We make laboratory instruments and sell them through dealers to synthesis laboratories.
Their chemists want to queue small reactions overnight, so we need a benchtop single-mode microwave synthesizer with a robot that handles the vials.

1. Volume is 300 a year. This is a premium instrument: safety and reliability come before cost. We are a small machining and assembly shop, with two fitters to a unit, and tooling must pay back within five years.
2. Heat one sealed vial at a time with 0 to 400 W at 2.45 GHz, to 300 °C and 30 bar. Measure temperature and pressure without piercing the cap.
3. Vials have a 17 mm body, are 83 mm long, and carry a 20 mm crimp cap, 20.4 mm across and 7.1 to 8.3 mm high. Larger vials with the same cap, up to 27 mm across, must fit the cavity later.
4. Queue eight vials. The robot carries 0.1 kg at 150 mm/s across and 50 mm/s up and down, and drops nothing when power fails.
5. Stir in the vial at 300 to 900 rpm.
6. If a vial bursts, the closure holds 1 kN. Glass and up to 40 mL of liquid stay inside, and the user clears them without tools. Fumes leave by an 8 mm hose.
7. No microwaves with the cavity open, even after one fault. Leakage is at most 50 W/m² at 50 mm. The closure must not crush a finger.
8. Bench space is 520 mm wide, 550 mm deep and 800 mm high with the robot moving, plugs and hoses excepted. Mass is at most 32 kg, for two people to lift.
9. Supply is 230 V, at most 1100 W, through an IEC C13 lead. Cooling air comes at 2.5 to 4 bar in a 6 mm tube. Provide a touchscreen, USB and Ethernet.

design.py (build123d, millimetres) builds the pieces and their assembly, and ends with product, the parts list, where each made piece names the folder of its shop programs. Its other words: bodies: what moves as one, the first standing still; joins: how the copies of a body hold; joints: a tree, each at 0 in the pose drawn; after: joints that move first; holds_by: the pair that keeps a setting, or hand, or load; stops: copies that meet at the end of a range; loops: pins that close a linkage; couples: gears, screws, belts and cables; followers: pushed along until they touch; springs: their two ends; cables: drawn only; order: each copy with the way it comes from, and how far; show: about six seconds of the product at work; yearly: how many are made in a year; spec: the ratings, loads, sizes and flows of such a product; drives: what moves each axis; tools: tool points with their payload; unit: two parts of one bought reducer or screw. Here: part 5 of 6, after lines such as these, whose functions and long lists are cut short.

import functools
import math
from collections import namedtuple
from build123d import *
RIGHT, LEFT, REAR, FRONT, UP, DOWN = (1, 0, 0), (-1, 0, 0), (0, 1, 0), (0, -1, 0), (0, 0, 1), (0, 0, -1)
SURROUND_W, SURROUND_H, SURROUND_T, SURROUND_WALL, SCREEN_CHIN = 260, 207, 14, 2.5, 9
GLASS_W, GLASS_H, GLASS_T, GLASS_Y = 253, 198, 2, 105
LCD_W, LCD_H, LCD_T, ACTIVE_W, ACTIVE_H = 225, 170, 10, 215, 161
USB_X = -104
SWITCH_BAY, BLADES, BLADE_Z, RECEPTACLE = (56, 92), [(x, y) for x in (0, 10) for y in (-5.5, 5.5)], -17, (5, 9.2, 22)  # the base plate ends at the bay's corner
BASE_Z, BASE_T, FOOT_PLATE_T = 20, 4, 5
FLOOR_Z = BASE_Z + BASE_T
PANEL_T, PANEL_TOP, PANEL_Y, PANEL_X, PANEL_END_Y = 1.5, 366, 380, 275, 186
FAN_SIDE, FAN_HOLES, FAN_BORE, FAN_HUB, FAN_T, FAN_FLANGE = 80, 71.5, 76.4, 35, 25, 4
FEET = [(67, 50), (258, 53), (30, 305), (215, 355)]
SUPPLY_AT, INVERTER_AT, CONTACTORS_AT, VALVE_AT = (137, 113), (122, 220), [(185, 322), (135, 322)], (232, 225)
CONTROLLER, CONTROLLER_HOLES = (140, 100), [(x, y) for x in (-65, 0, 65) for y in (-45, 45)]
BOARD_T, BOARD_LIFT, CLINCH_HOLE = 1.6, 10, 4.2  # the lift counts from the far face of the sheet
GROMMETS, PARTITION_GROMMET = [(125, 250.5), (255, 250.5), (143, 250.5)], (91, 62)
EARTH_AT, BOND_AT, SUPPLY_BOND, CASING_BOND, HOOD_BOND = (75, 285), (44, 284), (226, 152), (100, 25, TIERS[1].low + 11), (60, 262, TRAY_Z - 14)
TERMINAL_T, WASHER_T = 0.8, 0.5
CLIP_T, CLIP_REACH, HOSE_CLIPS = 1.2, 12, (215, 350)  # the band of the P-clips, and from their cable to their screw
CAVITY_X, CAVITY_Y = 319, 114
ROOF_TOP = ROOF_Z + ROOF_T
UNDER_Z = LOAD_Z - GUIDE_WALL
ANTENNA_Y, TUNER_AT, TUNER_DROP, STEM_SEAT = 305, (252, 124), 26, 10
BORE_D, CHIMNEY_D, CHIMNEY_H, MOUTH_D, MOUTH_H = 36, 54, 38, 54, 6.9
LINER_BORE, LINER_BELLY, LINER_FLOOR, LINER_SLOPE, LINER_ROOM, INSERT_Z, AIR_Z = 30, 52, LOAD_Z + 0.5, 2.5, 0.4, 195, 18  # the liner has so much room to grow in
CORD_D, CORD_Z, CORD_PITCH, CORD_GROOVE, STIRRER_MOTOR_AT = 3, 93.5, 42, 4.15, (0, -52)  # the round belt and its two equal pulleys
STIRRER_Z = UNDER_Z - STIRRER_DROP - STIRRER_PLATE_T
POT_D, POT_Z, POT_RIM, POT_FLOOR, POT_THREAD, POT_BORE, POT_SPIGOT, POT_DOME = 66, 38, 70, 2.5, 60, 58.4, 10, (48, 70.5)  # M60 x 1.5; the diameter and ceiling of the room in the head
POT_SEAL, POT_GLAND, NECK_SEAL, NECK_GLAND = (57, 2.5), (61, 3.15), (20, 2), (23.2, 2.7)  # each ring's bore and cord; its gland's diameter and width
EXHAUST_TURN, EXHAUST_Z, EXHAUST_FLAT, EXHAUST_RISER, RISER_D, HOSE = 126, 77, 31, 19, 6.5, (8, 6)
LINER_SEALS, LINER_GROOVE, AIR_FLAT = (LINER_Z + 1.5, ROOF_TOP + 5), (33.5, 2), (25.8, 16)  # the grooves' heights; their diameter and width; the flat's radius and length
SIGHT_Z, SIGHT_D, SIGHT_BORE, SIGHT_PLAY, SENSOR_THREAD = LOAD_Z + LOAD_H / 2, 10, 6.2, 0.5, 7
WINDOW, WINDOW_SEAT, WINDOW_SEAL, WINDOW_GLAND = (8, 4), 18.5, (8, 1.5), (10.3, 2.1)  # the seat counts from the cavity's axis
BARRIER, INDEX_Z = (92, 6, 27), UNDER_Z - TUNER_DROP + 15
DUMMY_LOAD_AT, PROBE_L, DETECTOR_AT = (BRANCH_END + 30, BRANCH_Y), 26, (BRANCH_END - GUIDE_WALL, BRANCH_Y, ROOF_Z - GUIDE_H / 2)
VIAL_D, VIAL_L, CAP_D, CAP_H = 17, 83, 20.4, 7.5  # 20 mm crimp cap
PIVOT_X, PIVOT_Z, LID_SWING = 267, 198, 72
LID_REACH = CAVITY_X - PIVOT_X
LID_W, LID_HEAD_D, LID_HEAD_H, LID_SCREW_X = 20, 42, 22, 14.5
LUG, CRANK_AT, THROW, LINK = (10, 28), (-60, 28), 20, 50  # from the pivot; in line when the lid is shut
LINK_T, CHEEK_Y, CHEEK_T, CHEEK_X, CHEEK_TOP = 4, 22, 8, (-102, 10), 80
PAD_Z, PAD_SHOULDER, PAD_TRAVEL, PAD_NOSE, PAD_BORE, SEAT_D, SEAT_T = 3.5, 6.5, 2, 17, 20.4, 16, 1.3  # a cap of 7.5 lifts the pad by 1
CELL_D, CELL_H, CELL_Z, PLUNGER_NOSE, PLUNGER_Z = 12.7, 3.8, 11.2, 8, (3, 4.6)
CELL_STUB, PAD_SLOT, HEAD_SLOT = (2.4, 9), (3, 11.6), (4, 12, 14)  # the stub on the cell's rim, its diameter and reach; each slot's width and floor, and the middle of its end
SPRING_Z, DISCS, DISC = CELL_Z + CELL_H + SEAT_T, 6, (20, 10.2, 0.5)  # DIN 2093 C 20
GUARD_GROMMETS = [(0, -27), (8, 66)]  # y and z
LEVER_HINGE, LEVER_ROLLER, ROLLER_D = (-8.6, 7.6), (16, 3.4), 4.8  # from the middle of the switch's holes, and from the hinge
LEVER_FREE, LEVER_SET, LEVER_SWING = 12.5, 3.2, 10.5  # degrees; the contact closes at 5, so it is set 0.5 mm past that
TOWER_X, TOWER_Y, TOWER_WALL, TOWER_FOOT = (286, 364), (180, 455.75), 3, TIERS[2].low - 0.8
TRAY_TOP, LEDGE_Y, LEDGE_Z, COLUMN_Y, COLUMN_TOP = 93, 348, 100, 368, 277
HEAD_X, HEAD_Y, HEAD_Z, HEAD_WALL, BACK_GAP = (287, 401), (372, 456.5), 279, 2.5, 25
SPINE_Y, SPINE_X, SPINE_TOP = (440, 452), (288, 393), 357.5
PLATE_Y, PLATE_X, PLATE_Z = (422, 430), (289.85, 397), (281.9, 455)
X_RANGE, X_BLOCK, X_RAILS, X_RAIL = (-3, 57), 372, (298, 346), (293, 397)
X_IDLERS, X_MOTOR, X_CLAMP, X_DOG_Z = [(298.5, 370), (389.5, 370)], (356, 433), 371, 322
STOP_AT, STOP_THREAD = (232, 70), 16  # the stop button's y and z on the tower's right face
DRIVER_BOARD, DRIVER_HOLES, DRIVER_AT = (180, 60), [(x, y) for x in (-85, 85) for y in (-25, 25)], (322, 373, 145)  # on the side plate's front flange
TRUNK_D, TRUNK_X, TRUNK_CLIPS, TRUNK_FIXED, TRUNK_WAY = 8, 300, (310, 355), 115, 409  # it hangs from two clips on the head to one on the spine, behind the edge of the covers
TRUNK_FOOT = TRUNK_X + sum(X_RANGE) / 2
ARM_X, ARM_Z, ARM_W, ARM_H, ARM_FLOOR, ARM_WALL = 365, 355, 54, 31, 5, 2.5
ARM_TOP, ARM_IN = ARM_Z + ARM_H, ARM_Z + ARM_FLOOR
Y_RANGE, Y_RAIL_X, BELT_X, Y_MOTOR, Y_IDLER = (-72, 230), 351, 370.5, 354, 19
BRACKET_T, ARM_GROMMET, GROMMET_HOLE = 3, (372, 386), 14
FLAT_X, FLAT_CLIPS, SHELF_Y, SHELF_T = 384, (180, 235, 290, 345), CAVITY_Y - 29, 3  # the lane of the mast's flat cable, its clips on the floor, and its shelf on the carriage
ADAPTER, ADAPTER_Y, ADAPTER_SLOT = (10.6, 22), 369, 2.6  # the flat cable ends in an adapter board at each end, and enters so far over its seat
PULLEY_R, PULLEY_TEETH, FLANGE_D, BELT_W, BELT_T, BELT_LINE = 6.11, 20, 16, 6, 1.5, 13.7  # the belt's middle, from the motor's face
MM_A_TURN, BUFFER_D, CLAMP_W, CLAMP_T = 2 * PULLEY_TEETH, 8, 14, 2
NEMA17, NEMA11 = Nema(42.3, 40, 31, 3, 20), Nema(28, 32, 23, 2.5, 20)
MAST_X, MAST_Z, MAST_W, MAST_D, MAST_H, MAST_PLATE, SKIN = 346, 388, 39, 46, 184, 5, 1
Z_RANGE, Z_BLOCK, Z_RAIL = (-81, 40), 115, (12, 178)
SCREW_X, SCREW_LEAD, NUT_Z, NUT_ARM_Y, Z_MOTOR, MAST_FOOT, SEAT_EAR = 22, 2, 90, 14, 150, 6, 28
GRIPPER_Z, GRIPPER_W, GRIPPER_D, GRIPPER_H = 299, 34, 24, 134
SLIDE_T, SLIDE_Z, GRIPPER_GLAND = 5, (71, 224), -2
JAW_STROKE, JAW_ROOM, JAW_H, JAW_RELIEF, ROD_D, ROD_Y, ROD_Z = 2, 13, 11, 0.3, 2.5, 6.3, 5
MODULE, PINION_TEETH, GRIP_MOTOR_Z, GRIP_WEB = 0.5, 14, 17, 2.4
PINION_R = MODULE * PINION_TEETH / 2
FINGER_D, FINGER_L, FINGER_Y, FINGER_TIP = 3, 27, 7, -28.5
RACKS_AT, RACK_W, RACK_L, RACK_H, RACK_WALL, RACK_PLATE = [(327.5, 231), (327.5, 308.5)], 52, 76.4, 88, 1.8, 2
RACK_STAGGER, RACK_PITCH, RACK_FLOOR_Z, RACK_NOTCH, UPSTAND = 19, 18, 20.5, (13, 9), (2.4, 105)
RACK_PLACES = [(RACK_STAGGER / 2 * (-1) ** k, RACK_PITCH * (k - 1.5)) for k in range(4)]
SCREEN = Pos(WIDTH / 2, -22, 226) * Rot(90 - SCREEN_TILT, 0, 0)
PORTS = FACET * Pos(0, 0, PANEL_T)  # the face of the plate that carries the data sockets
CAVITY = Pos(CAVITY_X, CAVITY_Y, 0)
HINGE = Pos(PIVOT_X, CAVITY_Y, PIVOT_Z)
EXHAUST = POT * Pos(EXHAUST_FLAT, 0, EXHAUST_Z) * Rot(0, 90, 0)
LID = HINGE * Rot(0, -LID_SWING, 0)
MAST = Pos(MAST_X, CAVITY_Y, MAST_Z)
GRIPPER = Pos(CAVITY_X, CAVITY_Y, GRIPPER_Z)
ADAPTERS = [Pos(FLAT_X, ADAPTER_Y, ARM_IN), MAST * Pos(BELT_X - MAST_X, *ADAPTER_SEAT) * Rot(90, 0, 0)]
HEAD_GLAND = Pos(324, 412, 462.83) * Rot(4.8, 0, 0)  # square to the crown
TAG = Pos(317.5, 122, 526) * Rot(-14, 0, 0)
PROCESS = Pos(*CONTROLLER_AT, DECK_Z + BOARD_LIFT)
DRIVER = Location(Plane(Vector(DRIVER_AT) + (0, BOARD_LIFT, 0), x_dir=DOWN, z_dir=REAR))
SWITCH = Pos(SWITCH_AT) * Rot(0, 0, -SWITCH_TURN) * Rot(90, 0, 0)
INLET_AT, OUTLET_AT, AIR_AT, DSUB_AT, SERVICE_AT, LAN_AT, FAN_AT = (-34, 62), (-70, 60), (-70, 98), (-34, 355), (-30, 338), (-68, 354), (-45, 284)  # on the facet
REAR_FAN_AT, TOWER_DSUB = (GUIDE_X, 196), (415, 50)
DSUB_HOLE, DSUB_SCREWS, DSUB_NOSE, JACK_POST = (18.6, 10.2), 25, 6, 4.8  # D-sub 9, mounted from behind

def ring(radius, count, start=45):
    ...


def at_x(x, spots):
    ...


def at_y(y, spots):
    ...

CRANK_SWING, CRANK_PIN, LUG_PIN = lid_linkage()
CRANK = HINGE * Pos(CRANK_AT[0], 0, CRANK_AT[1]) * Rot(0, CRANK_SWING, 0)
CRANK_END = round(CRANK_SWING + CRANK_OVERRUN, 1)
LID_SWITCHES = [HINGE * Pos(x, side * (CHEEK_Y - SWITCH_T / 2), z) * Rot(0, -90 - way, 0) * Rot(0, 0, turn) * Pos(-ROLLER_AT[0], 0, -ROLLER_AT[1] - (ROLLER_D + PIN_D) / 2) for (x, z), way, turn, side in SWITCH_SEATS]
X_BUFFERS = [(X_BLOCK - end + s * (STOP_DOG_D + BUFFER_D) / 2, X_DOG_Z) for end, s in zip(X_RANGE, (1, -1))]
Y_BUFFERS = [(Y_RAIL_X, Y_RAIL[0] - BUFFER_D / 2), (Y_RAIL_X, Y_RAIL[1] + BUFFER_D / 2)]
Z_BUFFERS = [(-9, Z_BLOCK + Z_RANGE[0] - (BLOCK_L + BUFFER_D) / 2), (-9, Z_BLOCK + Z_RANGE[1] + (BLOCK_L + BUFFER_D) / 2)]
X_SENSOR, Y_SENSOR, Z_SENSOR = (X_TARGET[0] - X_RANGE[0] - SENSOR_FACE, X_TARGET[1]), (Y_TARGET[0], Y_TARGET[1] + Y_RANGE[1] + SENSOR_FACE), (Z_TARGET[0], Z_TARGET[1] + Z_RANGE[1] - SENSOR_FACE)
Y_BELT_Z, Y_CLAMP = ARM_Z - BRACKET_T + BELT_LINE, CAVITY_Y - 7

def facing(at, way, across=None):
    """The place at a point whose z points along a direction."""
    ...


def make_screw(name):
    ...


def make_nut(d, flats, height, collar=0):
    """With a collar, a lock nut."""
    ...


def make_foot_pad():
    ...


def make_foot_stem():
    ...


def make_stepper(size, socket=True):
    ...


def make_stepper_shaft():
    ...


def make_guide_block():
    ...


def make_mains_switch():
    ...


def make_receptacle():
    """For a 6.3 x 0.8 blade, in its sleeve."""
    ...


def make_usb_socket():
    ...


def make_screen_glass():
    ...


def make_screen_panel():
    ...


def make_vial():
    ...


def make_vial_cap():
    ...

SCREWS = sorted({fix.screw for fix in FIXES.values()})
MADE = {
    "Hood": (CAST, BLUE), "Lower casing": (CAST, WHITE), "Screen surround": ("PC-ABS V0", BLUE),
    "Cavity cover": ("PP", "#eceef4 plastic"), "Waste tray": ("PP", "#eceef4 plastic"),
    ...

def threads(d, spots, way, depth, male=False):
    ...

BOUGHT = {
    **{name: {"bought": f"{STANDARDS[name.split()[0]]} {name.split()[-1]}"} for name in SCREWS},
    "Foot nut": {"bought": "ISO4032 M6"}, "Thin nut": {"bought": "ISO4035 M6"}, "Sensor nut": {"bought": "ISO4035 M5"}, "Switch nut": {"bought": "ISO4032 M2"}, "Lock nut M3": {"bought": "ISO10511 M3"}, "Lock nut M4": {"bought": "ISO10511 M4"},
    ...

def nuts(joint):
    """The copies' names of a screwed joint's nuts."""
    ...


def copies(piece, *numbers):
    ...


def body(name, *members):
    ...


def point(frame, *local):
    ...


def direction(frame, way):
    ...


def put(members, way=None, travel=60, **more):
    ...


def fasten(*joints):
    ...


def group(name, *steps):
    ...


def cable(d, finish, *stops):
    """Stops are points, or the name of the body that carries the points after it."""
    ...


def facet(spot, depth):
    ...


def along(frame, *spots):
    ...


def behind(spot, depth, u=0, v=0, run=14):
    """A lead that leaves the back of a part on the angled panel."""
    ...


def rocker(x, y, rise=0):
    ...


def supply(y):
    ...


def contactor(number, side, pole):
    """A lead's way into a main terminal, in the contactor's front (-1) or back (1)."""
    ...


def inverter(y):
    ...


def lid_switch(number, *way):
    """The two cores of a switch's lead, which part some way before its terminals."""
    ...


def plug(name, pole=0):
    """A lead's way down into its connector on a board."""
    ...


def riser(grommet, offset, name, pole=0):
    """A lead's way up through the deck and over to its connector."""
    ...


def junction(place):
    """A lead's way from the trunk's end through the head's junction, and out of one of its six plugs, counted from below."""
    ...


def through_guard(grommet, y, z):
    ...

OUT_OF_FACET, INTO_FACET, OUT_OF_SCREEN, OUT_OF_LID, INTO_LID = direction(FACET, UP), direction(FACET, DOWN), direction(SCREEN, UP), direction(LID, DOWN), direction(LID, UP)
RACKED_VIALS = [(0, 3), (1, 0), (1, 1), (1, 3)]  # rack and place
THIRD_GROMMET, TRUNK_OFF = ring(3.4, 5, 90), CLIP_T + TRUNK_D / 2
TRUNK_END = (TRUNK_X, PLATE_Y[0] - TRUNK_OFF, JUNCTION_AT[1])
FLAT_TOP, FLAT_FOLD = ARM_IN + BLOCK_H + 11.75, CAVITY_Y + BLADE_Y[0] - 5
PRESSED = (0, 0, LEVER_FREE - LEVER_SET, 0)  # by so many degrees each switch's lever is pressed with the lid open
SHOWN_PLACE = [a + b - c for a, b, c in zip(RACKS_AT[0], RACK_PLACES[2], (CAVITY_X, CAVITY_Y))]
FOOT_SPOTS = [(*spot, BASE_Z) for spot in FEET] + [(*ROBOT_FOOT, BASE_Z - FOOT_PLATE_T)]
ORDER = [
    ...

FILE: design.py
    group("deck", put("Board deck"), put(copies("Grommet", 1, 2, 3), UP, 10), put(nuts("deck rear"), FRONT, 5), put(nuts("deck side"), LEFT, 5), put(nuts("computer"), DOWN, 5),
          put(copies("Board standoff", *range(1, 7)), DOWN, 12), put("Computer", UP), put("Process board", UP), *fasten("computer", "controller")),
    put(["@deck"], UP, 120), *fasten("deck rear", "deck side"),
    group("casing", put("Lower casing"), put("Earth terminal-4", UP, 10), put("Lock washer-3", UP, 10), *fasten("casing bond"), put("Mains switch", direction(SWITCH, UP)), put(copies("Receptacle", 1, 2, 3, 4), direction(SWITCH, DOWN), 12)),
    put(["@casing"], FRONT, 340), *fasten("casing", "casing rear"),
    group("screen", put("Screen surround"), put(["Screen glass", "Screen panel"], OUT_OF_SCREEN), put("USB socket", direction(SCREEN, DOWN))),
    group("hood", put("Hood"), put(["@screen"], OUT_OF_SCREEN), *fasten("surround"), put("Earth terminal-5", DOWN, 10), put("Lock washer-4", DOWN, 10), *fasten("hood bond")),
    put(["@hood"], UP, 220), *fasten("hood", "hood front"), put("Waste tray", RIGHT, 100), put("Cavity cover", path=[[0, 0, 13], [100, 0, 0]]),
    group("x motor", put(["Axis motor-1", "Axis motor shaft-1"]), put("Pulley-1", REAR), *fasten("x pulley")),
    group("y motor", put(["Axis motor-2", "Axis motor shaft-2"]), put("Pulley-2", UP), *fasten("y pulley")),
    # The belt is clamped to its carriage on the bench, and goes into the arm with it. Each rail is screwed down before its block is run on.
    group("y carriage", put("Y carriage"), *fasten("y target"), put("Flat clip-5", UP, 5), put("Y belt", in_place="wound"), put("Belt clamp-2", RIGHT), *fasten("y clamp")),
    group("head", put("X plate"), put(copies("X rail", 1, 2), REAR), *fasten("x rails"), put(copies("X block", 1, 2), RIGHT),
          put("Arm bracket", FRONT), *fasten("bracket"), put(["@y motor"], DOWN), *fasten("y motor"), put("Arm", UP), *fasten("arm"), put("Arm grommet", UP, 15), put("Root block", UP), *fasten("arm root", "root block"),
          put("Y rail", UP), *fasten("y rail", "y rail root"), put("Y block", FRONT, 140), put(["Idler-3", "Idler race-3"], UP), put(["Buffer-3", "Buffer-4", "Flat adapter-1", *copies("Flat clip", 1, 2, 3, 4)], UP), put("Home sensor-2", UP), *fasten("y idler", "y sensor", "arm adapter"),
          put(["@y carriage"], UP), *fasten("y carriage"), put(nuts("y idler"), UP, 15),
          put("End cap", FRONT), *fasten("end cap"), put("Arm strip", UP), *fasten("strip"), put(["@x motor"], FRONT), *fasten("x motor"),
          put(["Idler-1", "Idler race-1"], REAR), put(["Idler-2", "Idler race-2"], REAR), put(["Buffer-1", "Buffer-2", "Home sensor-1"], REAR), put(["Junction", "P clip-4", "P clip-5"], FRONT),
          *fasten("x idlers", "x sensor", "junction", "trunk clips"), put("X belt", in_place="wound")),
    group("head cover", put("Head cover"), put("Spiral gland-1", direction(HEAD_GLAND, UP)), put("Gland nut", direction(HEAD_GLAND, DOWN), 10)),
    group("vial 1", put("Vial-1"), put("Sample", UP, 90), put("Vial cap-1", UP, 20)),
    group("lift", put("Z motor seat"), put(["Lift motor", "Lead screw", "Lead nut"], UP, 160), *fasten("z motor"), put("Nut arm", DOWN, 100), *fasten("nut", "z target")),
    group("left jaw", put("Jaw-1"), put(copies("Finger", 1, 2), DOWN)), group("right jaw", put("Jaw-2"), put(copies("Finger", 3, 4), DOWN)),
    group("jaws", put(["@left jaw"]), put(["@right jaw"], RIGHT)),
    group("gripper", put("Gripper frame"), put(["Grip motor", "Grip motor shaft"], path=[[0, 0, 11], [0, 40, 0]]), *fasten("grip motor"), put("Pinion", DOWN), put(["@jaws"], DOWN), put(copies("Jaw rod", 1, 2), LEFT),
          put("Slide plate", RIGHT), *fasten("slide"), put("Gripper cover", LEFT), *fasten("gripper front", "gripper low", "gripper rear"), put("Spiral gland-2", UP), put(["@vial 1"], DOWN, 20)),
    group("mast", put("Mast plate"), put("Z rail", LEFT), *fasten("z rail"), put("Z block", UP, 90), put(["Buffer-5", "Buffer-6"], LEFT), put("Home sensor-3", RIGHT), *fasten("z sensor"), put(["@lift"], RIGHT), *fasten("z motor seat", "z motor ears")),
    group("side plate", put("Tower side plate"), put(copies("Board standoff", *range(7, 11)), FRONT, 12), put("Driver board", REAR), *fasten("driver board"), put("Tower socket", RIGHT), put(copies("Jack post", 5, 6), LEFT, 8)),
    group("tower cover", put("Tower cover"), put("Stop button", RIGHT), put("Stop button nut", LEFT, 40)),
    group("robot", put("Robot foot plate"), put("Thin nut", DOWN), put(["Foot stem-5", "Foot pad-5"], DOWN), put(["Dowel-3", "Diamond pin"], UP, 10), put("Spine", UP), *fasten("spine", "x target"), put("Stop dog", FRONT),
          put("P clip-3", FRONT), *fasten("trunk foot"), put(["@side plate"], UP, 40), *fasten("side plate", "side plate foot"),
          put(copies("Tray standoff", 1, 2, 3, 4), UP), put(["@tower cover"], RIGHT, 130), *fasten("tower cover"), put(copies("Locator foot", 1, 2, 3, 4), UP), put(copies("Rack locator", 1, 2, 3, 4), UP), *fasten("locators"),
          put(["@head"], FRONT, 40), *fasten("x blocks"), put("Belt anvil", REAR), put("Belt clamp-1", REAR), *fasten("x clamp"), put(copies("Back standoff", 1, 2, 3), REAR),
          put(["@head cover"], FRONT, 480), *fasten("head side", "head floor"), put("Head back plate", REAR), *fasten("head back"),
          put("Mast foot", UP), put("Flat adapter-2", FRONT), *fasten("mast foot", "mast adapter"), put(["@mast"], LEFT), *fasten("mast plate"), put("Mast cover", RIGHT), *fasten("mast cover")),
    put(["@robot"], RIGHT, 160), put(copies("Dowel", 1, 2), DOWN, 12), *fasten("robot"), put(["@gripper"], path=[[0, 0, 15], [0, -180, 0]]), *fasten("z block", "nut arm"), put("Cable tag", FRONT, 20),
    put(["Robot plug-1", "Mains plug"], OUT_OF_FACET, 20), put(copies("Thumb screw", 1, 2), OUT_OF_FACET, 20), put("Robot plug-2", LEFT, 20), put(copies("Thumb screw", 3, 4), LEFT, 20),
    *[group(f"vial {k}", put(f"Vial-{k}"), put(f"Vial cap-{k}", UP, 20)) for k in (2, 3, 4, 5)],
    *[group(f"rack {k + 1}", put(f"Rack-{k + 1}"), put(f"Rack top-{k + 1}", UP), *[put([f"@vial {n + 2}"], UP, 90) for n, (rack, _) in enumerate(RACKED_VIALS) if rack == k]) for k in (0, 1)],
    *[put([f"@rack {k}"], path=[[0, 0, 20], [110, 0, 0]]) for k in (1, 2)],
]

# Rails and their loads
#   230 V, 4 A: inlet with fuse and filter, breaker, two-pole rocker; on to the 24 V supply, and through both poles of two contactors in series and the magnetron's thermostat to the inverter.
#   Earth: from the inlet to its own stud on the base plate, and on to the inverter; from two more studs to the 24 V supply, the lower casing and the hood.
#   4 kV, 0 to 0.15 A: inverter, magnetron, and back by the earthed chassis. The heater has its own supply in the inverter, so the anode current alone sets 0 to 400 W.
#   24 V, 6.5 A: process board (J1); from it, each behind its own fuse, the computer with the screen (1 A, F2), the driver board by the beige cable (2.5 A, F1),
#     lid motor (F3), stirrer and tuner (F4), valve and fans (F5), interlock (F6) and sensors (F7).
#   Process board: lid motor, limited to 0.7 A (U2) and its current measured (U8), stirrer and tuner 0.7 A (A2, A3), air valve (Q1), the two case fans and the dummy load's fan (Q2), the inverter's set point;
#     force cell, infrared sensor, reflected power (the detector in the circulator's branch), anode current, tuner index and the four lid switches (inputs).
#   Interlock: one "locked" switch feeds one contactor's coil, and the other "locked" switch in series with "down" the other's, each with its own transistor (Q3, Q4). Either alone cuts live and neutral.
#     Their mirror contacts are read before each run, so a welded contactor or a stuck switch stops the machine.
#   Driver board: X and Y motors 1.2 A (A2, A3), Z motor 0.7 A (A4), grip motor 12 V, limited to 0.14 A (U2); its encoder and three home sensors (inputs, fed through F1 and F2).
#   Stop button: one pole cuts the driver board's motors (2.5 A); the other, through two cores of the beige cable, cuts F3, F4 and F6 (2.4 A).
#   The product has no brakes: the rocker too cuts all drives, and lead screw, worm and gear train hold.
GREY, DARK, BEIGE, LIVE, NEUTRAL, EARTH, HIGH, AIR = "#8d949c plastic", "black rubber", "#e3dcc4 plastic", "brown plastic", "blue plastic", "#9fc020 plastic", "red rubber", "#58a8e8 plastic"
CABLES = [
    # Mains: inlet, breaker, rocker, 24 V supply, contactors, thermostat, inverter; and the cord
    cable(2.5, LIVE, *behind(INLET_AT, 24, -7, -4), facet((-56, 56), 52), *behind(OUTLET_AT, 28, 0, -6)[::-1]),
    cable(2.5, LIVE, *behind(OUTLET_AT, 28, 0, 6), (90, 312, 66), (38, 282, 46), (23, 245, 38), (22, 180, 37), (23, 125, 36), (33, 102, 35.5), *rocker(0, 5.5)),
    cable(2.5, NEUTRAL, *behind(INLET_AT, 24, 7, -4), (46, 294, 46), (25, 262, 34), (22, 235, 31), (22, 180, 30), (22, 120, 30), (33, 102, 29.5), *rocker(0, -5.5, 3)),
    cable(2.5, LIVE, *rocker(10, 5.5)[::-1], (52, 94, 44), (55, 98, 56), (68, 98, 60), (185, 88, 60), *supply(-27)),
    cable(2.5, NEUTRAL, *rocker(10, -5.5, 3)[::-1], (51.5, 98, 32), (52, 107, 44), (55, 110, 57), (70, 108, 60), (185, 98, 60), *supply(-17)),
    cable(2.5, LIVE, *supply(-26)[::-1], (216, 100, 66), (214, 170, 68), (214, 240, 66), (208, 276, 60), (196, 284, 57), *contactor(0, -1, 1)),
    cable(2.5, NEUTRAL, *supply(-16)[::-1], (212, 108, 63), (210, 170, 63), (210, 240, 61), (203, 271, 56), (184, 279, 55), *contactor(0, -1, -1)),
    *[cable(2.5, core, *contactor(0, 1, pole)[::-1], (160, 362 + 3 * pole, 57), *contactor(1, 1, -pole)) for core, pole in ((LIVE, 1), (NEUTRAL, -1))],
    cable(2.5, LIVE, *contactor(1, -1, -1)[::-1], (134, 277, 62), (170, 270, 76), (225, 269, 87), (254, 274, 91), (261, 290, 120), (262, 301, 185), (257, 301, 198), (248, 301, 201)),
    cable(2.5, LIVE, (248, 309, 201), (257, 309, 198), (263, 309, 185), (266, 294, 120), (261, 270, 90), (240, 259, 83), (216, 251, 78), *inverter(26)),
    cable(2.5, NEUTRAL, *contactor(1, -1, 1)[::-1], (150, 280, 60), (180, 273, 68), (203, 268, 74), *inverter(34)),
    cable(7, DARK, facet((INLET_AT[0], INLET_AT[1] + 5), -54), facet((INLET_AT[0], INLET_AT[1] + 3), -76), facet((INLET_AT[0], 34), -112), facet((INLET_AT[0], 6), -150), facet((INLET_AT[0], 3.5), -200)),
    cable(2.5, EARTH, *behind(INLET_AT, 24, 0, 8), (76, 312, 52), (75, 316, 36), (75, 308, 27), (75, 300, 26.2)),
    cable(2.5, EARTH, (76, 300, 26.2), (80, 309, 28), (92, 308, 29), (104, 286, 29), (130, 274, 29), (190, 272, 30), (204, 260, 40), (206, 245, 64), *inverter(18)),
    cable(2.5, EARTH, (226, 137, 26.2), (226, 129, 28), (224, 122, 40), (219, 116, 55), (213, 111, 58), *supply(-7)),
    cable(2.5, EARTH, (44, 269, 26.2), (42, 263, 28), (30, 261, 37), (21, 250, 43), (19, 230, 43), (19, 180, 43), (19, 120, 43), (19, 92, 45), (20, 68, 54), (29, 46, 59), (50, 32, 60.2), (74, 25.5, 60.2), (85, 25, 60.2)),
    # The leads of the hood, the screen and the USB socket hang in loops, so that the hood lifts clear before they are undone.
    cable(2.5, EARTH, (59, 284, 27), (65, 284, 31), (62, 283, 60), (34, 280, 130), (28, 268, 255), (28, 240, 275), (28, 218, 230), (28, 208, 150), (28, 184, 130), (28, 165, 190), (28, 178, 305), (32, 240, 345), (46, 286, 359),
          (57, 286, 364.8), (60, 277, 364.8)),
    # High voltage and heater
    *[cable(4, HIGH, (78 + 8 * s, 250, 98), (78 + 8 * s, 251, 112), (80 + 6 * s, 274 - 3 * s, 160), (104, 301 - 6 * s, 207), (128, ANTENNA_Y - 6 * s, 229), (143, ANTENNA_Y - 6 * s, 234), (154, ANTENNA_Y - 6 * s, 234)) for s in (-1, 1)],
    # It enters the liner above the vial, runs down along it, and leaves through the cup's neck, the catch pot and a PTFE hose of 8 x 6, which goes out at the rear to the fume hood
    cable(6, AIR, *behind(AIR_AT, 6), facet(AIR_AT, 40), (130, 292, 93), (195, 286, 78), (226, 286, 56), (232, 270, 40), (232, 249, 37)),
    cable(6, AIR, (232, 201, 37), (234, 186, 38), (250, 178, 49), (262, 194, 80), (264, 202, 135), (263, 192, 160), (270, 183, 169), (281, 180.5, 171), (302, 179, 171), (316, 169, 171), (319, 152, 171)),
    cable(HOSE[0], "white plastic", *along(EXHAUST, (0, 0, 6), (0, 0, 18)), (284, 164.5, EXHAUST_Z), *[(PANEL_X + CLIP_T + HOSE[0] / 2, y, EXHAUST_Z) for y in (184, 200, *HOSE_CLIPS, 400, 460)]),
    # Process board
    cable(4, DARK, *supply(22)[::-1], (192, 148, 76), (150, 157, 92), (132, 169, 112), (128, 174, 150), (126, 182, 190), (126, 184, 240), (126, 200, 263), (125, 238, 269), *riser(0, (0, 0), "supply")),
    *[cable(3, DARK, (x, y, 81), (x - 3, y + 1, 90), (143 - 14 * k, 324, 96 + 8 * k), (137 - 8 * k, 326, 130), (137 - 6 * k, 324, 220), (139 - 4 * k, 308, 255), (142 - 2 * k, 268, 267), *riser(2, THIRD_GROMMET[k], "contactors", 4 * k - 2)) for k, (x, y) in enumerate(CONTACTORS_AT)],
    cable(3, DARK, (80, 212, 88), (80, 212, 102), (82, 214, 200), (90, 222, 250), (112, 232, 270), (134, 243, 272), *riser(2, THIRD_GROMMET[2], "inverter")),
    cable(2.5, DARK, (TUNER_AT[0] - 35.6, TUNER_AT[1], INDEX_Z), (204, 125, INDEX_Z), (160, 142, 103), (141, 166, 112), (141, 174, 150), (143, 182, 190), (143, 185, 240), (143, 203, 262), (144, 240, 268), *riser(2, THIRD_GROMMET[3], "tuner index")),
    cable(2.5, DARK, *along(Pos(DETECTOR_AT), (-30, 0, 0), (-40, 0, 5)), (58, 234, 170), (78, 250, 245), (104, 262, 266), (132, 262, 270), *riser(2, THIRD_GROMMET[4], "detector")),
    *[cable(1.5, DARK, (107, 160.5, 226 + 10 * s), (98, 163, 226 + 10 * s), (94, 178, 232 + 8 * s), (101, 202, 254 + 3 * s), (114, 236, 262 + 2 * s), *riser(0, (-3.2, 2.2 * s), "lid motor", s)) for s in (-1, 1)],
    cable(1.5, DARK, "lid", *along(LID, (LID_REACH, CELL_STUB[1], CELL_Z + CELL_H / 2), (LID_REACH, 12.3, 14.3), (LID_REACH, 14, 18), (LID_REACH, 14, 24), (49, 13, 32), (43, 10, 37), (36, 5.5, 37.5), (27, 1, 37.3), (17, 0, 37.3), (6, 0, 38.5),
                                   (-4, 0, 28), (-12, 0, 8), (-12, 0, -5)), "frame",
          *along(HINGE, (-8, 0, -32), (-22, 0, -39), (-70, 0, -36)), *through_guard(0, 2, -1), (144, 130, 174), (130, 168, 184), (120, 183, 210), (119, 185, 245), (121, 205, 261), (124, 238, 264), *riser(0, (0, -4), "force cell")),
    *lid_switch(0, *along(HINGE, (-36, 18, 65), (-58, 16, 68), (-78, 12, 67)), *through_guard(1, 2, 0), (146, 136, 264), (140, 185, 266), (130, 240, 266), *riser(0, (3.3, -2.2), "lid switches", -4)),
    *lid_switch(1, *along(HINGE, (-64, -15, -29), (-82, -6, -27)), *through_guard(0, -2, 1), (141, 126, 177), (137, 168, 186), (135, 183, 208), (134, 185, 244), (133, 204, 259), (131, 241, 262), *riser(0, (3.3, 2.2), "lid switches")),
    *lid_switch(2, *along(HINGE, (-92, -14, 51), (-91, -2, 61)), *through_guard(1, -2, 0), (141, 134, 262), (133, 185, 262), (125, 244, 260), *riser(0, (0, 3.9), "lid switches", 4)),
    *lid_switch(3, *along(HINGE, (-36, -18, 65), (-58, -16, 68), (-80, 1, 70)), *through_guard(1, 0, 2.2), (150, 131, 269), (152, 190, 262), (150, 228, 255), (145, 245, 257), (143, 250.5, 265), *riser(2, (0, 0), "lid switches", 8)),
    cable(3, DARK, *along(CAVITY * Pos(*STIRRER_MOTOR_AT, STIRRER_Z), (-19, 0, -28.5), (-27, 2, -28.5)), (286, 76, 57), (283, 88, 59.5), (275, 91, 60), (266, 91, 60), (246, 92, 63), (230, 104, 67), (227, 128, 72), (232, 170, 82), (250, 232, 86), (263, 248, 112), (264, 249, 220), *riser(1, (3.6, 0), "stirrer")),
    cable(3, DARK, (TUNER_AT[0], 105, 57.5), (249, 97, 56.5), (238, 96, 56), (229, 107, 58), (229, 130, 63), (237, 170, 77), (253, 228, 90), (263, 252, 116), (264, 253, 220), *riser(1, (1.8, 3.1), "tuner")),
    cable(2.5, DARK, (CAVITY_X, 34, 132.5), (318, 25, 131), (310, 21, 121), (297, 33, 106), (285, 58, 92), (283, 78, 74), (281.5, 88.5, 66), (275, 91, 64.5), (266, 91, 64.5), (246, 92, 69), (228, 104, 76), (225, 128, 82), (232, 168, 87), (249, 222, 89), (259, 239, 97), (261, 245, 118), (261, 246, 220), *riser(1, (1.8, -3.1), "infrared")),
    cable(2.5, DARK, (243, 225, 66), (253, 228, 68), (264, 240, 86), (267, 246, 130), (266, 246, 220), *riser(1, (-1.8, -3.1), "valve")),
    *[cable(1.5, DARK, (235 + s, 353.5, 160), (237.5 + s, 350.5 + s, 158.5), (244, 350 + s, 158), (256, 349 + s, 160), (266 + s, 334, 182), (264 + s, 280, 250), *riser(1, (-1.8 + 0.8 * s, 3.4 + 0.5 * s), "rear fan", s)) for s in (-1, 1)],
    *[cable(1.5, DARK, *behind(FAN_AT, PANEL_T + FAN_T, -37, 29 + s, 8), (112, 350 + s, 324), (138, 349 + s, 326), *plug("side fan", s)) for s in (-1, 1)],
    *[cable(1.5, DARK, (DUMMY_LOAD_AT[0] + s, DUMMY_LOAD_AT[1] + 38, ROOF_TOP + 82), (126 + s, 279, 240), (100 + s, 298, 268), (88 + s, 316, 292), (96, 336 + s, 320), (138, 345 + s, 327), *plug("side fan", s)) for s in (-1, 1)],
    cable(4, DARK, *behind(DSUB_AT, 12), (90, 318, 352), (124, 342, 338), *plug("robot")),
    # Computer
    cable(3, DARK, (194, 241, 305), (194, 249, 309), (194, 253, 324), (194, 261, 329), *plug("computer")),
    cable(5, DARK, (170, 135, 305), (168, 118, 303), (150, 102, 288), (135, 98, 230), (128, 90, 180), (126, 70, 165), (130, 56, 200), (138, 64, 262), *along(SCREEN, (2, 98, -40), (0, 100, -GLASS_T - LCD_T))),
    cable(1.5, DARK, (125, 135, 305), (118, 112, 296), (100, 100, 230), (88, 86, 170), (76, 64, 165), (66, 58, 210), (56, 46, 255), *along(SCREEN, (USB_X + 1, 36, -22), (USB_X, 27, -14.2), (USB_X, 20, -13), (USB_X, 14 - SCREEN_CHIN, -12))),
    cable(4, DARK, (109, 225, 305), (92, 230, 308), (84, 262, 330), (96, 312, 352), *behind(LAN_AT, 22 - PANEL_T)[::-1]),
    cable(4, DARK, (109, 200, 305), (88, 208, 310), (74, 256, 332), (68, 296, 338), *behind(SERVICE_AT, 12)[::-1]),
    # Robot: the beige cable, the driver board, and the trunk, 24 cores of chain-grade cable.
    # Between its clips 185 of the trunk hang free in the column and swing 30 either way, on a radius of 120 or more.
    cable(5, BEIGE, facet(DSUB_AT, -PANEL_T - JACK_POST - 45), facet(DSUB_AT, -66), (-16, 404, 330), (30, 425, 200), (140, 420, 80), (208, 415, 51), (TOWER_X[0] - JACK_POST - 45, *TOWER_DSUB)),
    cable(4, DARK, (300, *TOWER_DSUB), (309, 414, 53), (308, 409, 75), (298, 404, 130), (299, 404, 195), (312, 406, 220), *plug("reactor")),
    # The stop button's lead is plugged in before the tower's cover slides home.
    cable(4, DARK, (TOWER_X[1] - 30, *STOP_AT), (323, 233.5, 70), (316.5, 243, 69), (318, 262, 67), (326, 298, 64), (334, 335, 64), (345, 357, 66), (356.5, 372, 72), (357, 380, 80), (354, 397, 96), (347, 404, 106), *plug("stop")),
    cable(TRUNK_D, DARK, *plug("head")[::-1], (324, 420, 78), (326.5, 432, 93), *[(TRUNK_FOOT, SPINE_Y[0] - TRUNK_OFF, TRUNK_FIXED + z) for z in (-5, 5, 20)],
          "head", *[(TRUNK_X, PLATE_Y[0] - TRUNK_OFF, z) for z in (HEAD_Z, *TRUNK_CLIPS)], TRUNK_END),
    cable(3, DARK, "head", *junction(4), (310, 388, 428), (320, 385.5, 433), (329.9, 385.5, 433)),
    cable(3, DARK, "head", *junction(1), (311, 395, 388), (321, 400, 357), (338, 399, 326), (361, 396, 316), (369.5, 389, 315.5), (BELT_X, 380, 315.5)),

    cable(2.5, DARK, "head", *junction(0), (309, 399, 376), (319, 407, 352), (328, 412, 334), (334, 421, 331), (336, 430, 331), (344, 433.5, 331), (X_SENSOR[0] - 6, 432.5, 331)),
    cable(2.5, DARK, "head", *junction(2), (314, 391, 394), (328, 395, 356), (348, 391, 336), (365, 388, 335), (371, 388.5, 346), (371, 388.5, 361), (367, 390.5, 366), (361, 390, 364), (Y_SENSOR[0], Y_SENSOR[1] + 6, 362.5)),
    # The mast is fed by a round lead as far as the arm's adapter, and from there by a flat flex cable, 8 wide, with seven conductors of 0.1 mm2 for 1 A.
    # That lies flat in a lane of its own, and rolls on a radius of 10. Two folds of 45 degrees on the carriage bring it under the slot, and it unplugs from the mast's adapter.
    cable(3.5, DARK, "head", *junction(3), (313, 387, 402), (327, 387, 357), (346, 385, 341), (365, 383.5, 340), (373, 384, 348), (373.5, 384.5, 361), (376.5, 386.5, 367), (382.5, 387, 366), *along(ADAPTERS[0], (0, 14.5, 3), (0, 11, ADAPTER_SLOT))),
    cable(0.3, GREY, "head", *along(ADAPTERS[0], (0, -9, ADAPTER_SLOT), (0, -13, ADAPTER_SLOT)), *[(FLAT_X, clip + y, ARM_IN + 0.75) for clip in FLAT_CLIPS[::-1] for y in (4, -4)], (FLAT_X, 120, ARM_IN + 0.75),
          "mast", *[(FLAT_X, y, ARM_IN + 0.75) for y in (70, 56)], *[(FLAT_X, 49.5 - y, FLAT_TOP - 10.5 + z) for y, z in ring(10.5, 12, -90)[:7]], *[(FLAT_X, y, FLAT_TOP) for y in (56, 70, 87, 95, FLAT_FOLD - 2)],
          (FLAT_X - 2, FLAT_FOLD, FLAT_TOP), (BELT_X + 2, FLAT_FOLD, FLAT_TOP), (BELT_X, FLAT_FOLD - 2, FLAT_TOP), (BELT_X, 96, FLAT_TOP + 0.3), *along(ADAPTERS[1], (0, -21, ADAPTER_SLOT), (0, -15, ADAPTER_SLOT), (0, -9, ADAPTER_SLOT))),
    cable(2.5, DARK, "mast", *along(ADAPTERS[1], (2.5, 11, ADAPTER_SLOT), (3, 22, ADAPTER_SLOT)), *along(MAST, (28, -20.2, 90), (25, -20, 147), (SCREW_X, -20, 170), (SCREW_X, -18.5, 177), (SCREW_X, -15, 178.5))),
    cable(2, DARK, "mast", *along(ADAPTERS[1], (-2.5, 11, ADAPTER_SLOT), (-3, 22, ADAPTER_SLOT)), *along(MAST, (14, -20.2, 75), (8.5, -19, 100), (7.5, -14.5, 111), (7.5, Z_SENSOR[0], Z_SENSOR[1] - 6))),
    # The gripper's lead has six cores, for the motor and its encoder.
    cable(4, GREY, "head", *junction(5), (311, 396, 438), (321, 407, 445), *along(HEAD_GLAND, (0, 0, -8), (0, 0, 25), (0, 0, 55)), (321, 380, 574), (314, 320, 614), (310, 255, 624), "gripper", (312, 190, 603), (316, 145, 566),
          *along(TAG, (0, 0, 9), (0, 0, -9)), *along(GRIPPER, *[(GRIPPER_GLAND, 0, GRIPPER_H + z) for z in (55, 25, -10, -50)], (0, 0, GRIP_MOTOR_Z + 28.6))),
]

PULLEY_TURN = 360 / MM_A_TURN
MADE_THREADS = {"Pot head": {"threads": threads(POT_THREAD, [(0, 0, POT_RIM - POT_GLAND[1])], DOWN, POT_SPIGOT - POT_GLAND[1], True)},
                "Catch pot": {"threads": threads(POT_THREAD, [(0, 0, POT_RIM - POT_GLAND[1])], DOWN, POT_SPIGOT - POT_GLAND[1] + 2)}}
product = {
    "name": "Microwave synthesizer with vial robot",
    "yearly": 300,
    "pieces": {**{name: {"folder": name.lower().replace(" ", "_"), "material": material, "finish": finish, **MADE_THREADS.get(name, {})} for name, (material, finish) in MADE.items()}, **BOUGHT},
    "bodies": {
        "frame": ["Base plate-1"],
        "head": body("head", "X plate", "X rail-1", "X rail-2", "Axis motor-1", "Axis motor-2", *copies("Idler race", 1, 2, 3), "X belt", "Y belt", *copies("Buffer", 1, 2, 3, 4), "Home sensor-1", "Home sensor-2", "Arm bracket", "Arm", "Arm grommet", "Root block", *nuts("y idler"),
                     "Y rail", "End cap", "Arm strip", "Head cover", "Head back plate", *copies("Back standoff", 1, 2, 3), "Spiral gland-1", "Gland nut", "Junction", "P clip-4", "P clip-5", "Flat adapter-1", *copies("Flat clip", 1, 2, 3, 4)),
        "mast": body("mast", "Y block", "Y carriage", "Belt clamp-2", "Flat clip-5", "Flat adapter-2", "Mast foot", "Mast plate", "Z rail", "Buffer-5", "Buffer-6", "Home sensor-3", "Z motor seat", "Lift motor", "Mast cover"),
        "gripper": body("gripper", "Z block", "Lead nut", "Nut arm", "Slide plate", "Gripper frame", "Gripper cover", "Grip motor", "Jaw rod-1", "Jaw rod-2", "Spiral gland-2", "Cable tag", "Vial-1", "Vial cap-1", "Sample"),
        "left jaw": body("left jaw", "Jaw-1", "Finger-1", "Finger-2"),
        "right jaw": body("right jaw", "Jaw-2", "Finger-3", "Finger-4"),
        "pinion": body("pinion", "Pinion", "Grip motor shaft"),
        "x pulley": body("x pulley", "Pulley-1", "Axis motor shaft-1"),
        "y pulley": body("y pulley", "Pulley-2", "Axis motor shaft-2"),
        **{f"idler {k}": [f"Idler-{k}"] for k in (1, 2, 3)},
        "lead screw": ["Lead screw-1"],
        "lid": body("lid", "Lid arm", "Lid shim", "Lid head", "Seal collar", "Lid seal", "Disc springs", "Lid pivot", "Tail pin"),
        "pad": body("pad", "Cap pad", "Pad seal", "Lid plunger", "Plunger seal", "Force cell", "Spring seat"),
        "crank": body("crank", "Crank", "Lid motor shaft"),
        "links": body("links", "Lid link-1", "Lid link-2", "Link pin-1", "Link pin-2", *copies("E clip", 1, 2, 3, 4)),
        **{f"lever {k}": [f"Switch lever-{k}"] for k in (1, 2, 3, 4)},
        "stirrer": body("stirrer", "Stirrer rotor", "Bearing outer ring", "Stirrer magnet-1", "Stirrer magnet-2"),
        "stirrer pulley": body("stirrer pulley", "Stirrer pulley", "Small motor shaft-2"),
        "tuner": body("tuner", "Deflector", "Tuner stem", "Small motor shaft-1"),
    },
    "joins": [
        *[[nut, f"{sheet}-1", "press"] for joint, sheet in (("panel", "Rear panel"), ("port plate", "Rear panel"), ("duct", "Fan duct"), ("duct floor", "Duct floor"),
                                                            ("deck rear", "Board deck"), ("deck side", "Board deck"), ("computer", "Board deck")) for nut in nuts(joint)],
        *[[f"Board standoff-{k}", "Board deck-1" if k < 7 else "Tower side plate-1", "press"] for k in range(1, 11)], ["Mains switch-1", "Lower casing-1", "snap"],
        ["Mains inlet-1", "Rear panel-1", "snap"], ["Breaker-1", "Rear panel-1", "snap"], ["Network socket-1", "Port plate-1", "snap"],
        ["Screen glass-1", "Screen surround-1", "glue"], ["USB socket-1", "Screen surround-1", "glue"],
        ["Mains plug-1", "Mains inlet-1", "press"], *[[f"Receptacle-{k}", "Mains switch-1", "press"] for k in (1, 2, 3, 4)],  # pushed on, and held by sprung contacts
        ["Waste tray-1", "Base plate-1", "rests"], ["Cavity cover-1", "Mouth ring-1", "rests"], ["Cavity cover-1", "Cover post-1", "rests"], ["Cavity insert-1", "Mouth ring-1", "rests"],
        *[[f"Lid bush-{k}", f"Lid cheek-{(k + 1) // 2}", "press"] for k in (1, 2, 3, 4)],
        ["Seal collar-1", "Lid head-1", "press"], ["Spring seat-1", "Cap pad-1", "press"], ["Lid pivot-1", "Lid arm-1", "press"], ["Tail pin-1", "Lid arm-1", "press"], *[[f"Stop pin-{k}", f"Lid cheek-{n}", "press"] for k in (1, 2) for n in (1, 2)],
        *[[pin, "Robot foot plate-1", "press"] for pin in (*copies("Dowel", 1, 2, 3), "Diamond pin-1")], ["Bearing outer ring-1", "Stirrer rotor-1", "press"], ["Bearing inner ring-1", "Containment cup-1", "glue"],
        ["Bias magnet-1", "Waveguide-1", "glue"], ["Bias magnet-2", "Applicator roof-1", "glue"],
        *[[f"Stirrer magnet-{k}", "Stirrer rotor-1", "glue"] for k in (1, 2)], ["Stop dog-1", "Spine-1", "press"],
        *[[f"Flat clip-{k}", "Arm-1", "glue"] for k in (1, 2, 3, 4)], ["Flat clip-5", "Y carriage-1", "glue"],
        *[[f"Finger-{k}", f"Jaw-{(k + 1) // 2}", "press"] for k in (1, 2, 3, 4)], *[[f"Jaw rod-{k}", "Gripper frame-1", "press"] for k in (1, 2)], ["Pinion-1", "Grip motor shaft-1", "glue"],
        *[join for k in (1, 2) for join in ([f"Rack top-{k}", f"Rack-{k}", "weld"], [f"Rack-{k}", "Tower cover-1", "rests"])],  # the weld is ultrasonic
        *[[f"Vial cap-{k}", f"Vial-{k}", "crimp"] for k in range(1, 6)], *[[f"Vial-{k + 2}", f"Rack-{rack + 1}", "rests"] for k, (rack, _) in enumerate(RACKED_VIALS)],
    ],
    "joints": [
        # No catch enforces an "after": the controller lifts the gripper before it travels, and clears the cavity before the lid shuts.
        {"name": "x", "type": "slide", "on": "frame", "moves": "head", "at": [X_BLOCK, PLATE_Y[1] + 4, X_RAILS[1]], "axis": RIGHT, "range": X_RANGE, "after": {"z": 25}},
        {"name": "y", "type": "slide", "on": "head", "moves": "mast", "at": [Y_RAIL_X, CAVITY_Y, ARM_IN + 4], "axis": REAR, "range": Y_RANGE, "after": {"z": 25}},
        {"name": "z", "type": "slide", "on": "mast", "moves": "gripper", "at": point(MAST, -4, 0, Z_BLOCK), "axis": UP, "range": Z_RANGE},
        {"name": "grip", "type": "slide", "on": "gripper", "moves": "left jaw", "at": point(GRIPPER, 0, -ROD_Y, ROD_Z), "axis": LEFT, "range": [0, JAW_STROKE]},
        {"name": "right jaw", "type": "slide", "on": "gripper", "moves": "right jaw", "at": point(GRIPPER, 0, ROD_Y, ROD_Z), "axis": RIGHT, "range": [0, JAW_STROKE]},
        {"name": "pinion", "type": "hinge", "on": "gripper", "moves": "pinion", "at": point(GRIPPER, 0, 0, GRIP_MOTOR_Z), "axis": DOWN},
        {"name": "x pulley", "type": "hinge", "on": "head", "moves": "x pulley", "at": [X_MOTOR[0], PLATE_Y[0], X_MOTOR[1]], "axis": REAR},
        {"name": "y pulley", "type": "hinge", "on": "head", "moves": "y pulley", "at": [BELT_X, Y_MOTOR, ARM_Z - BRACKET_T], "axis": UP},
        *[{"name": f"idler {k + 1}", "type": "hinge", "on": "head", "moves": f"idler {k + 1}", "at": [x, PLATE_Y[0] + BELT_LINE, z], "axis": REAR} for k, (x, z) in enumerate(X_IDLERS)],
        {"name": "idler 3", "type": "hinge", "on": "head", "moves": "idler 3", "at": [BELT_X, Y_IDLER, Y_BELT_Z], "axis": UP},
        {"name": "lead screw", "type": "hinge", "on": "mast", "moves": "lead screw", "at": point(MAST, SCREW_X, 0, Z_MOTOR), "axis": DOWN},
        {"name": "lid crank", "type": "hinge", "on": "frame", "moves": "crank", "at": point(CRANK, 0, 0, 0), "axis": FRONT, "range": [0, CRANK_END], "after": {"z": Z_RANGE[1], "y": 100}},
        {"name": "lid link", "type": "hinge", "on": "crank", "moves": "links", "at": point(CRANK, THROW, 0, 0), "axis": REAR},
        {"name": "lid", "type": "hinge", "on": "frame", "moves": "lid", "at": point(HINGE, 0, 0, 0), "axis": REAR, "range": [0, LID_SWING]},
        {"name": "cap pad", "type": "slide", "on": "lid", "moves": "pad", "at": point(LID, LID_REACH, 0, CELL_Z), "axis": INTO_LID, "range": [0, PAD_TRAVEL], "holds_by": "load"},
        *[{"name": f"lid switch {k + 1}", "type": "hinge", "on": "frame", "moves": f"lever {k + 1}", "at": point(place, LEVER_HINGE[0], 0, LEVER_HINGE[1]), "axis": direction(place, REAR), "range": [-pressed, LEVER_SWING - pressed]}
          for k, (place, pressed) in enumerate(zip(LID_SWITCHES, PRESSED))],
        {"name": "stirrer", "type": "hinge", "on": "frame", "moves": "stirrer", "at": point(CAVITY, 0, 0, CORD_Z), "axis": UP},
        {"name": "stirrer pulley", "type": "hinge", "on": "frame", "moves": "stirrer pulley", "at": point(CAVITY, *STIRRER_MOTOR_AT, STIRRER_Z), "axis": UP},
        {"name": "tuner", "type": "hinge", "on": "frame", "moves": "tuner", "at": [*TUNER_AT, UNDER_Z], "axis": UP},
    ],
    "loops": [{"between": ["links", "lid"], "at": point(LID, LUG[0], 0, LUG[1]), "axis": REAR}],
    "followers": [{"joint": f"lid switch {k}", "between": [f"Switch lever-{k}", pin], "toward": -1} for k, pin in enumerate(("Link pin-2", "Tail pin-1", "Link pin-2", "Link pin-2"), 1)],
    "springs": [{"copy": "Disc springs-1", "from": ["pad", point(LID, LID_REACH, 0, SPRING_Z)], "to": ["lid", point(LID, LID_REACH, 0, LID_HEAD_H)]}],
    "stops": [
        {"joint": "x", "at": X_RANGE[0], "between": ["Buffer-1", "Stop dog-1"]}, {"joint": "x", "at": X_RANGE[1], "between": ["Buffer-2", "Stop dog-1"]},
        {"joint": "y", "at": Y_RANGE[0], "between": ["Y block-1", "Buffer-3"]}, {"joint": "y", "at": Y_RANGE[1], "between": ["Y block-1", "Buffer-4"]},
        {"joint": "z", "at": Z_RANGE[0], "between": ["Z block-1", "Buffer-5"]}, {"joint": "z", "at": Z_RANGE[1], "between": ["Z block-1", "Buffer-6"]},
        {"joint": "grip", "at": JAW_STROKE, "between": ["Jaw-1", "Gripper frame-1"]},
        {"joint": "lid crank", "at": 0, "between": ["Lid arm-1", "Stop pin-2"]}, {"joint": "lid crank", "at": CRANK_END, "between": ["Crank-1", "Stop pin-1"]},
        {"joint": "cap pad", "at": 0, "between": ["Cap pad-1", "Lid head-1"]}, {"joint": "cap pad", "at": PAD_TRAVEL, "between": ["Spring seat-1", "Lid shim-1"]},
    ],
    "couples": [
        {"follows": "x pulley", "drive": "x", "ratio": PULLEY_TURN, "between": ["Pulley-1", "Belt anvil-1"], "belt": "X belt-1"},
        {"follows": "y pulley", "drive": "y", "ratio": PULLEY_TURN, "between": ["Pulley-2", "Y carriage-1"], "belt": "Y belt-1"},
        *[{"follows": f"idler {k}", "drive": f"{axis.lower()} pulley", "between": [f"Idler-{k}", pulley], "belt": f"{axis} belt-1"} for k, axis, pulley in ((1, "X", "Pulley-1"), (2, "X", "Pulley-1"), (3, "Y", "Pulley-2"))],
        {"follows": "lead screw", "drive": "z", "ratio": 360 / SCREW_LEAD, "between": ["Lead screw-1", "Lead nut-1"], "unit": True},
        {"follows": "stirrer pulley", "drive": "stirrer", "between": ["Stirrer pulley-1", "Stirrer rotor-1"], "belt": "Stirrer belt-1"},
        {"follows": "pinion", "drive": "grip", "ratio": math.degrees(1 / PINION_R), "between": ["Pinion-1", "Jaw-1"]},
        {"follows": "right jaw", "drive": "pinion", "ratio": math.radians(PINION_R), "between": ["Jaw-2", "Pinion-1"]},
    ],
    "drives": [
        {"joint": "x", "by": ["Axis motor-1", "Axis motor shaft-1"], "rated": 25, "peak": 45, "speed": 150},
        {"joint": "y", "by": ["Axis motor-2", "Axis motor shaft-2"], "rated": 25, "peak": 45, "speed": 150},
        {"joint": "z", "by": ["Lift motor-1", "Lead screw-1"], "rated": 35, "peak": 60, "speed": 50},
        {"joint": "grip", "by": ["Grip motor-1", "Grip motor shaft-1"], "rated": 17, "peak": 28, "speed": 10},
        # Until the "down" switch closes, 4 mm before the lid is shut, the controller reverses the lid when its current shows more than 0.6 N m; the full torque only presses the seal and the pad's springs.
        {"joint": "lid crank", "by": ["Lid motor-1", "Lid motor shaft-1"], "rated": 3, "peak": 3.5, "speed": 55},
        {"joint": "stirrer", "by": ["Small motor-2", "Small motor shaft-2"], "rated": 0.02, "peak": 0.06, "speed": 5400},
        {"joint": "tuner", "by": ["Small motor-1", "Small motor shaft-1"], "rated": 0.03, "peak": 0.06, "speed": 180},
    ],
    "tools": [{"on": "Gripper frame-1", "at": point(GRIPPER, 0, 0, FINGER_TIP + 4), "payload_kg": 0.1}],
    "cables": CABLES,
    "order": ORDER,
    "show": [
        {"move": {"z": -74}, "seconds": 0.9}, {"move": {"grip": JAW_STROKE}, "seconds": 0.25}, {"move": {"grip": 0}, "seconds": 0.25}, {"move": {"z": 35}, "seconds": 0.9},
        {"move": {"x": 45, "y": SHOWN_PLACE[1]}, "seconds": 0.9}, {"move": {"x": SHOWN_PLACE[0], "lid crank": CRANK_END}, "seconds": 0.9},
        {"move": {"z": -78, "stirrer": 1440, "tuner": 180}, "seconds": 1}, {"move": {"grip": JAW_STROKE, "stirrer": 2160}, "seconds": 0.4}, {"move": {"grip": 0, "stirrer": 2880}, "seconds": 0.3},
        {"move": {"z": 35, "lid crank": 0}, "seconds": 1}, {"move": {"x": 0, "y": 0}, "seconds": 0.8}, {"move": {"z": 0}, "seconds": 0.4},
    ],
    "spec": {"size": [400, 500, 580], "grams": 28000, "volts": 230, "watts": 1100, "hot": {"Magnetron-1": 120, "Dummy load-1": 110, "Inverter-1": 70},
             "flows": [{"of": "air", "bar": 4, "in": [CAVITY_X, CAVITY_Y + AIR_FLAT[0] + 2, ROOF_TOP + AIR_Z], "out": point(EXHAUST, 0, 0, 3), "bore": 3}]},
}

if __name__ == "__main__":
    screw = {name: make_screw(name) for name in SCREWS}
    piece = {name: globals()["make_" + name.lower().replace(" ", "_")]() for name in MADE}
    axis_motor, small_motor, shaft, guide_block, vial, cap = make_stepper(NEMA17), make_stepper(NEMA11), make_stepper_shaft(), make_guide_block(), make_vial(), make_vial_cap()
    axis_motors = [facing((X_MOTOR[0], PLATE_Y[0], X_MOTOR[1]), REAR, RIGHT), Pos(BELT_X, Y_MOTOR, ARM_Z - BRACKET_T)]
    small_motors = [Pos(*TUNER_AT, UNDER_Z - TUNER_DROP), CAVITY * Pos(*STIRRER_MOTOR_AT, STIRRER_Z)]
    lift_motor = MAST * facing((SCREW_X, 0, Z_MOTOR), DOWN, LEFT)
    grip_motor = GRIPPER * facing((0, 0, GRIP_MOTOR_Z), DOWN, LEFT)
    idlers = [*[facing(spot, REAR) for spot in at_y(PLATE_Y[1], X_IDLERS)], Pos(BELT_X, Y_IDLER, ARM_IN)]
    buffers = [*[facing(spot, REAR) for spot in at_y(PLATE_Y[1], X_BUFFERS)], *[Pos(*spot, ARM_IN) for spot in Y_BUFFERS], *[MAST * facing(spot, LEFT) for spot in at_x(0, Z_BUFFERS)]]
    sensors = [facing((X_SENSOR[0], PLATE_Y[1], X_SENSOR[1]), REAR, RIGHT), facing((*Y_SENSOR, ARM_IN), UP, FRONT), MAST * facing((MAST_PLATE, *Z_SENSOR), RIGHT, UP)]
    board_posts = [*[PROCESS * Pos(*spot, -BOARD_LIFT) for spot in CONTROLLER_HOLES], *[DRIVER * Pos(*spot, -BOARD_LIFT) for spot in DRIVER_HOLES]]
    tower_socket = facing((TOWER_X[0], *TOWER_DSUB), LEFT, FRONT)
    sockets = [PORTS * Pos(DSUB_AT), PORTS * Pos(SERVICE_AT), tower_socket]
    robot_plugs = [sockets[k] * Pos(0, 0, JACK_POST) for k in (0, 2)]
    lid_head, sight = LID * Pos(LID_REACH, 0, 0), CAVITY * facing((0, -WINDOW_SEAT - WINDOW[1], SIGHT_Z), FRONT)
    link_pins = [HINGE * Pos(x, 0, z) for x, z in (LUG_PIN, CRANK_PIN)]
    link_middle = [(a + b) / 2 for a, b in zip(LUG_PIN, CRANK_PIN)]
    link_way = (LUG_PIN[0] - CRANK_PIN[0], 0, LUG_PIN[1] - CRANK_PIN[1])
    jaws = [GRIPPER, GRIPPER * Rot(0, 0, 180)]
    racks = [Pos(*spot, TRAY_TOP) for spot in RACKS_AT]
    vial_seat = RACK_FLOOR_Z + RACK_PLATE - VIAL_D / 2 + math.sqrt((VIAL_D / 2) ** 2 - 3**2)
    vials = [GRIPPER * Pos(0, 0, FINGER_TIP - 0.5 + CAP_H - VIAL_L - 1.5), *[racks[rack] * Pos(*RACK_PLACES[k], vial_seat) for rack, k in RACKED_VIALS]]
    chimney_top = ROOF_TOP + CHIMNEY_H
    terminals = [Pos(*EARTH_AT, FLOOR_Z), Pos(*BOND_AT, FLOOR_Z) * Rot(0, 0, 180), Pos(*BOND_AT, FLOOR_Z + TERMINAL_T) * Rot(0, 0, -90), Pos(CASING_BOND) * Rot(0, 0, 90), Pos(HOOD_BOND) * Rot(0, 180, 0),
                 Pos(*SUPPLY_BOND, FLOOR_Z) * Rot(0, 0, 180)]
    narrow_grommets = [facing((PANEL_X, *PARTITION_GROMMET), LEFT), *[HINGE * facing(spot, LEFT) for spot in at_x(CHEEK_X[0], GUARD_GROMMETS)]]
    p_clips = [*[facing((PANEL_X, y, EXHAUST_Z), RIGHT, DOWN) for y in HOSE_CLIPS],
               *[facing(spot, FRONT, RIGHT) for spot in [(TRUNK_FOOT, SPINE_Y[0], TRUNK_FIXED), *[(TRUNK_X, PLATE_Y[0], z) for z in TRUNK_CLIPS]]]]
    assembly = Compound(children=[
        piece["Base plate"],  # Base plate-1
        piece["Hood"],  # Hood-1
        piece["Lower casing"],  # Lower casing-1
        SCREEN * piece["Screen surround"],  # Screen surround-1
        SCREEN * Pos(0, GLASS_Y, 0) * make_screen_glass(),  # Screen glass-1
        SCREEN * Pos(0, GLASS_Y, 0) * make_screen_panel(),  # Screen panel-1
        SCREEN * Pos(USB_X, -SCREEN_CHIN, -SURROUND_T) * make_usb_socket(),  # USB socket-1
        SWITCH * make_mains_switch(),  # Mains switch-1
        *[SWITCH * Pos(*blade, BLADE_Z) * make_receptacle() for blade in BLADES],  # Receptacle
        piece["Cavity cover"],  # Cavity cover-1
        piece["Waste tray"],  # Waste tray-1
        *[Pos(x, y, 0) * make_foot_pad() for x, y, _ in FOOT_SPOTS],  # Foot pad
        *[Pos(x, y, 0) * make_foot_stem() for x, y, _ in FOOT_SPOTS],  # Foot stem
        *[Pos(*spot, BASE_Z - 5.2) * make_nut(6, 10, 5.2) for spot in FEET],  # Foot nut
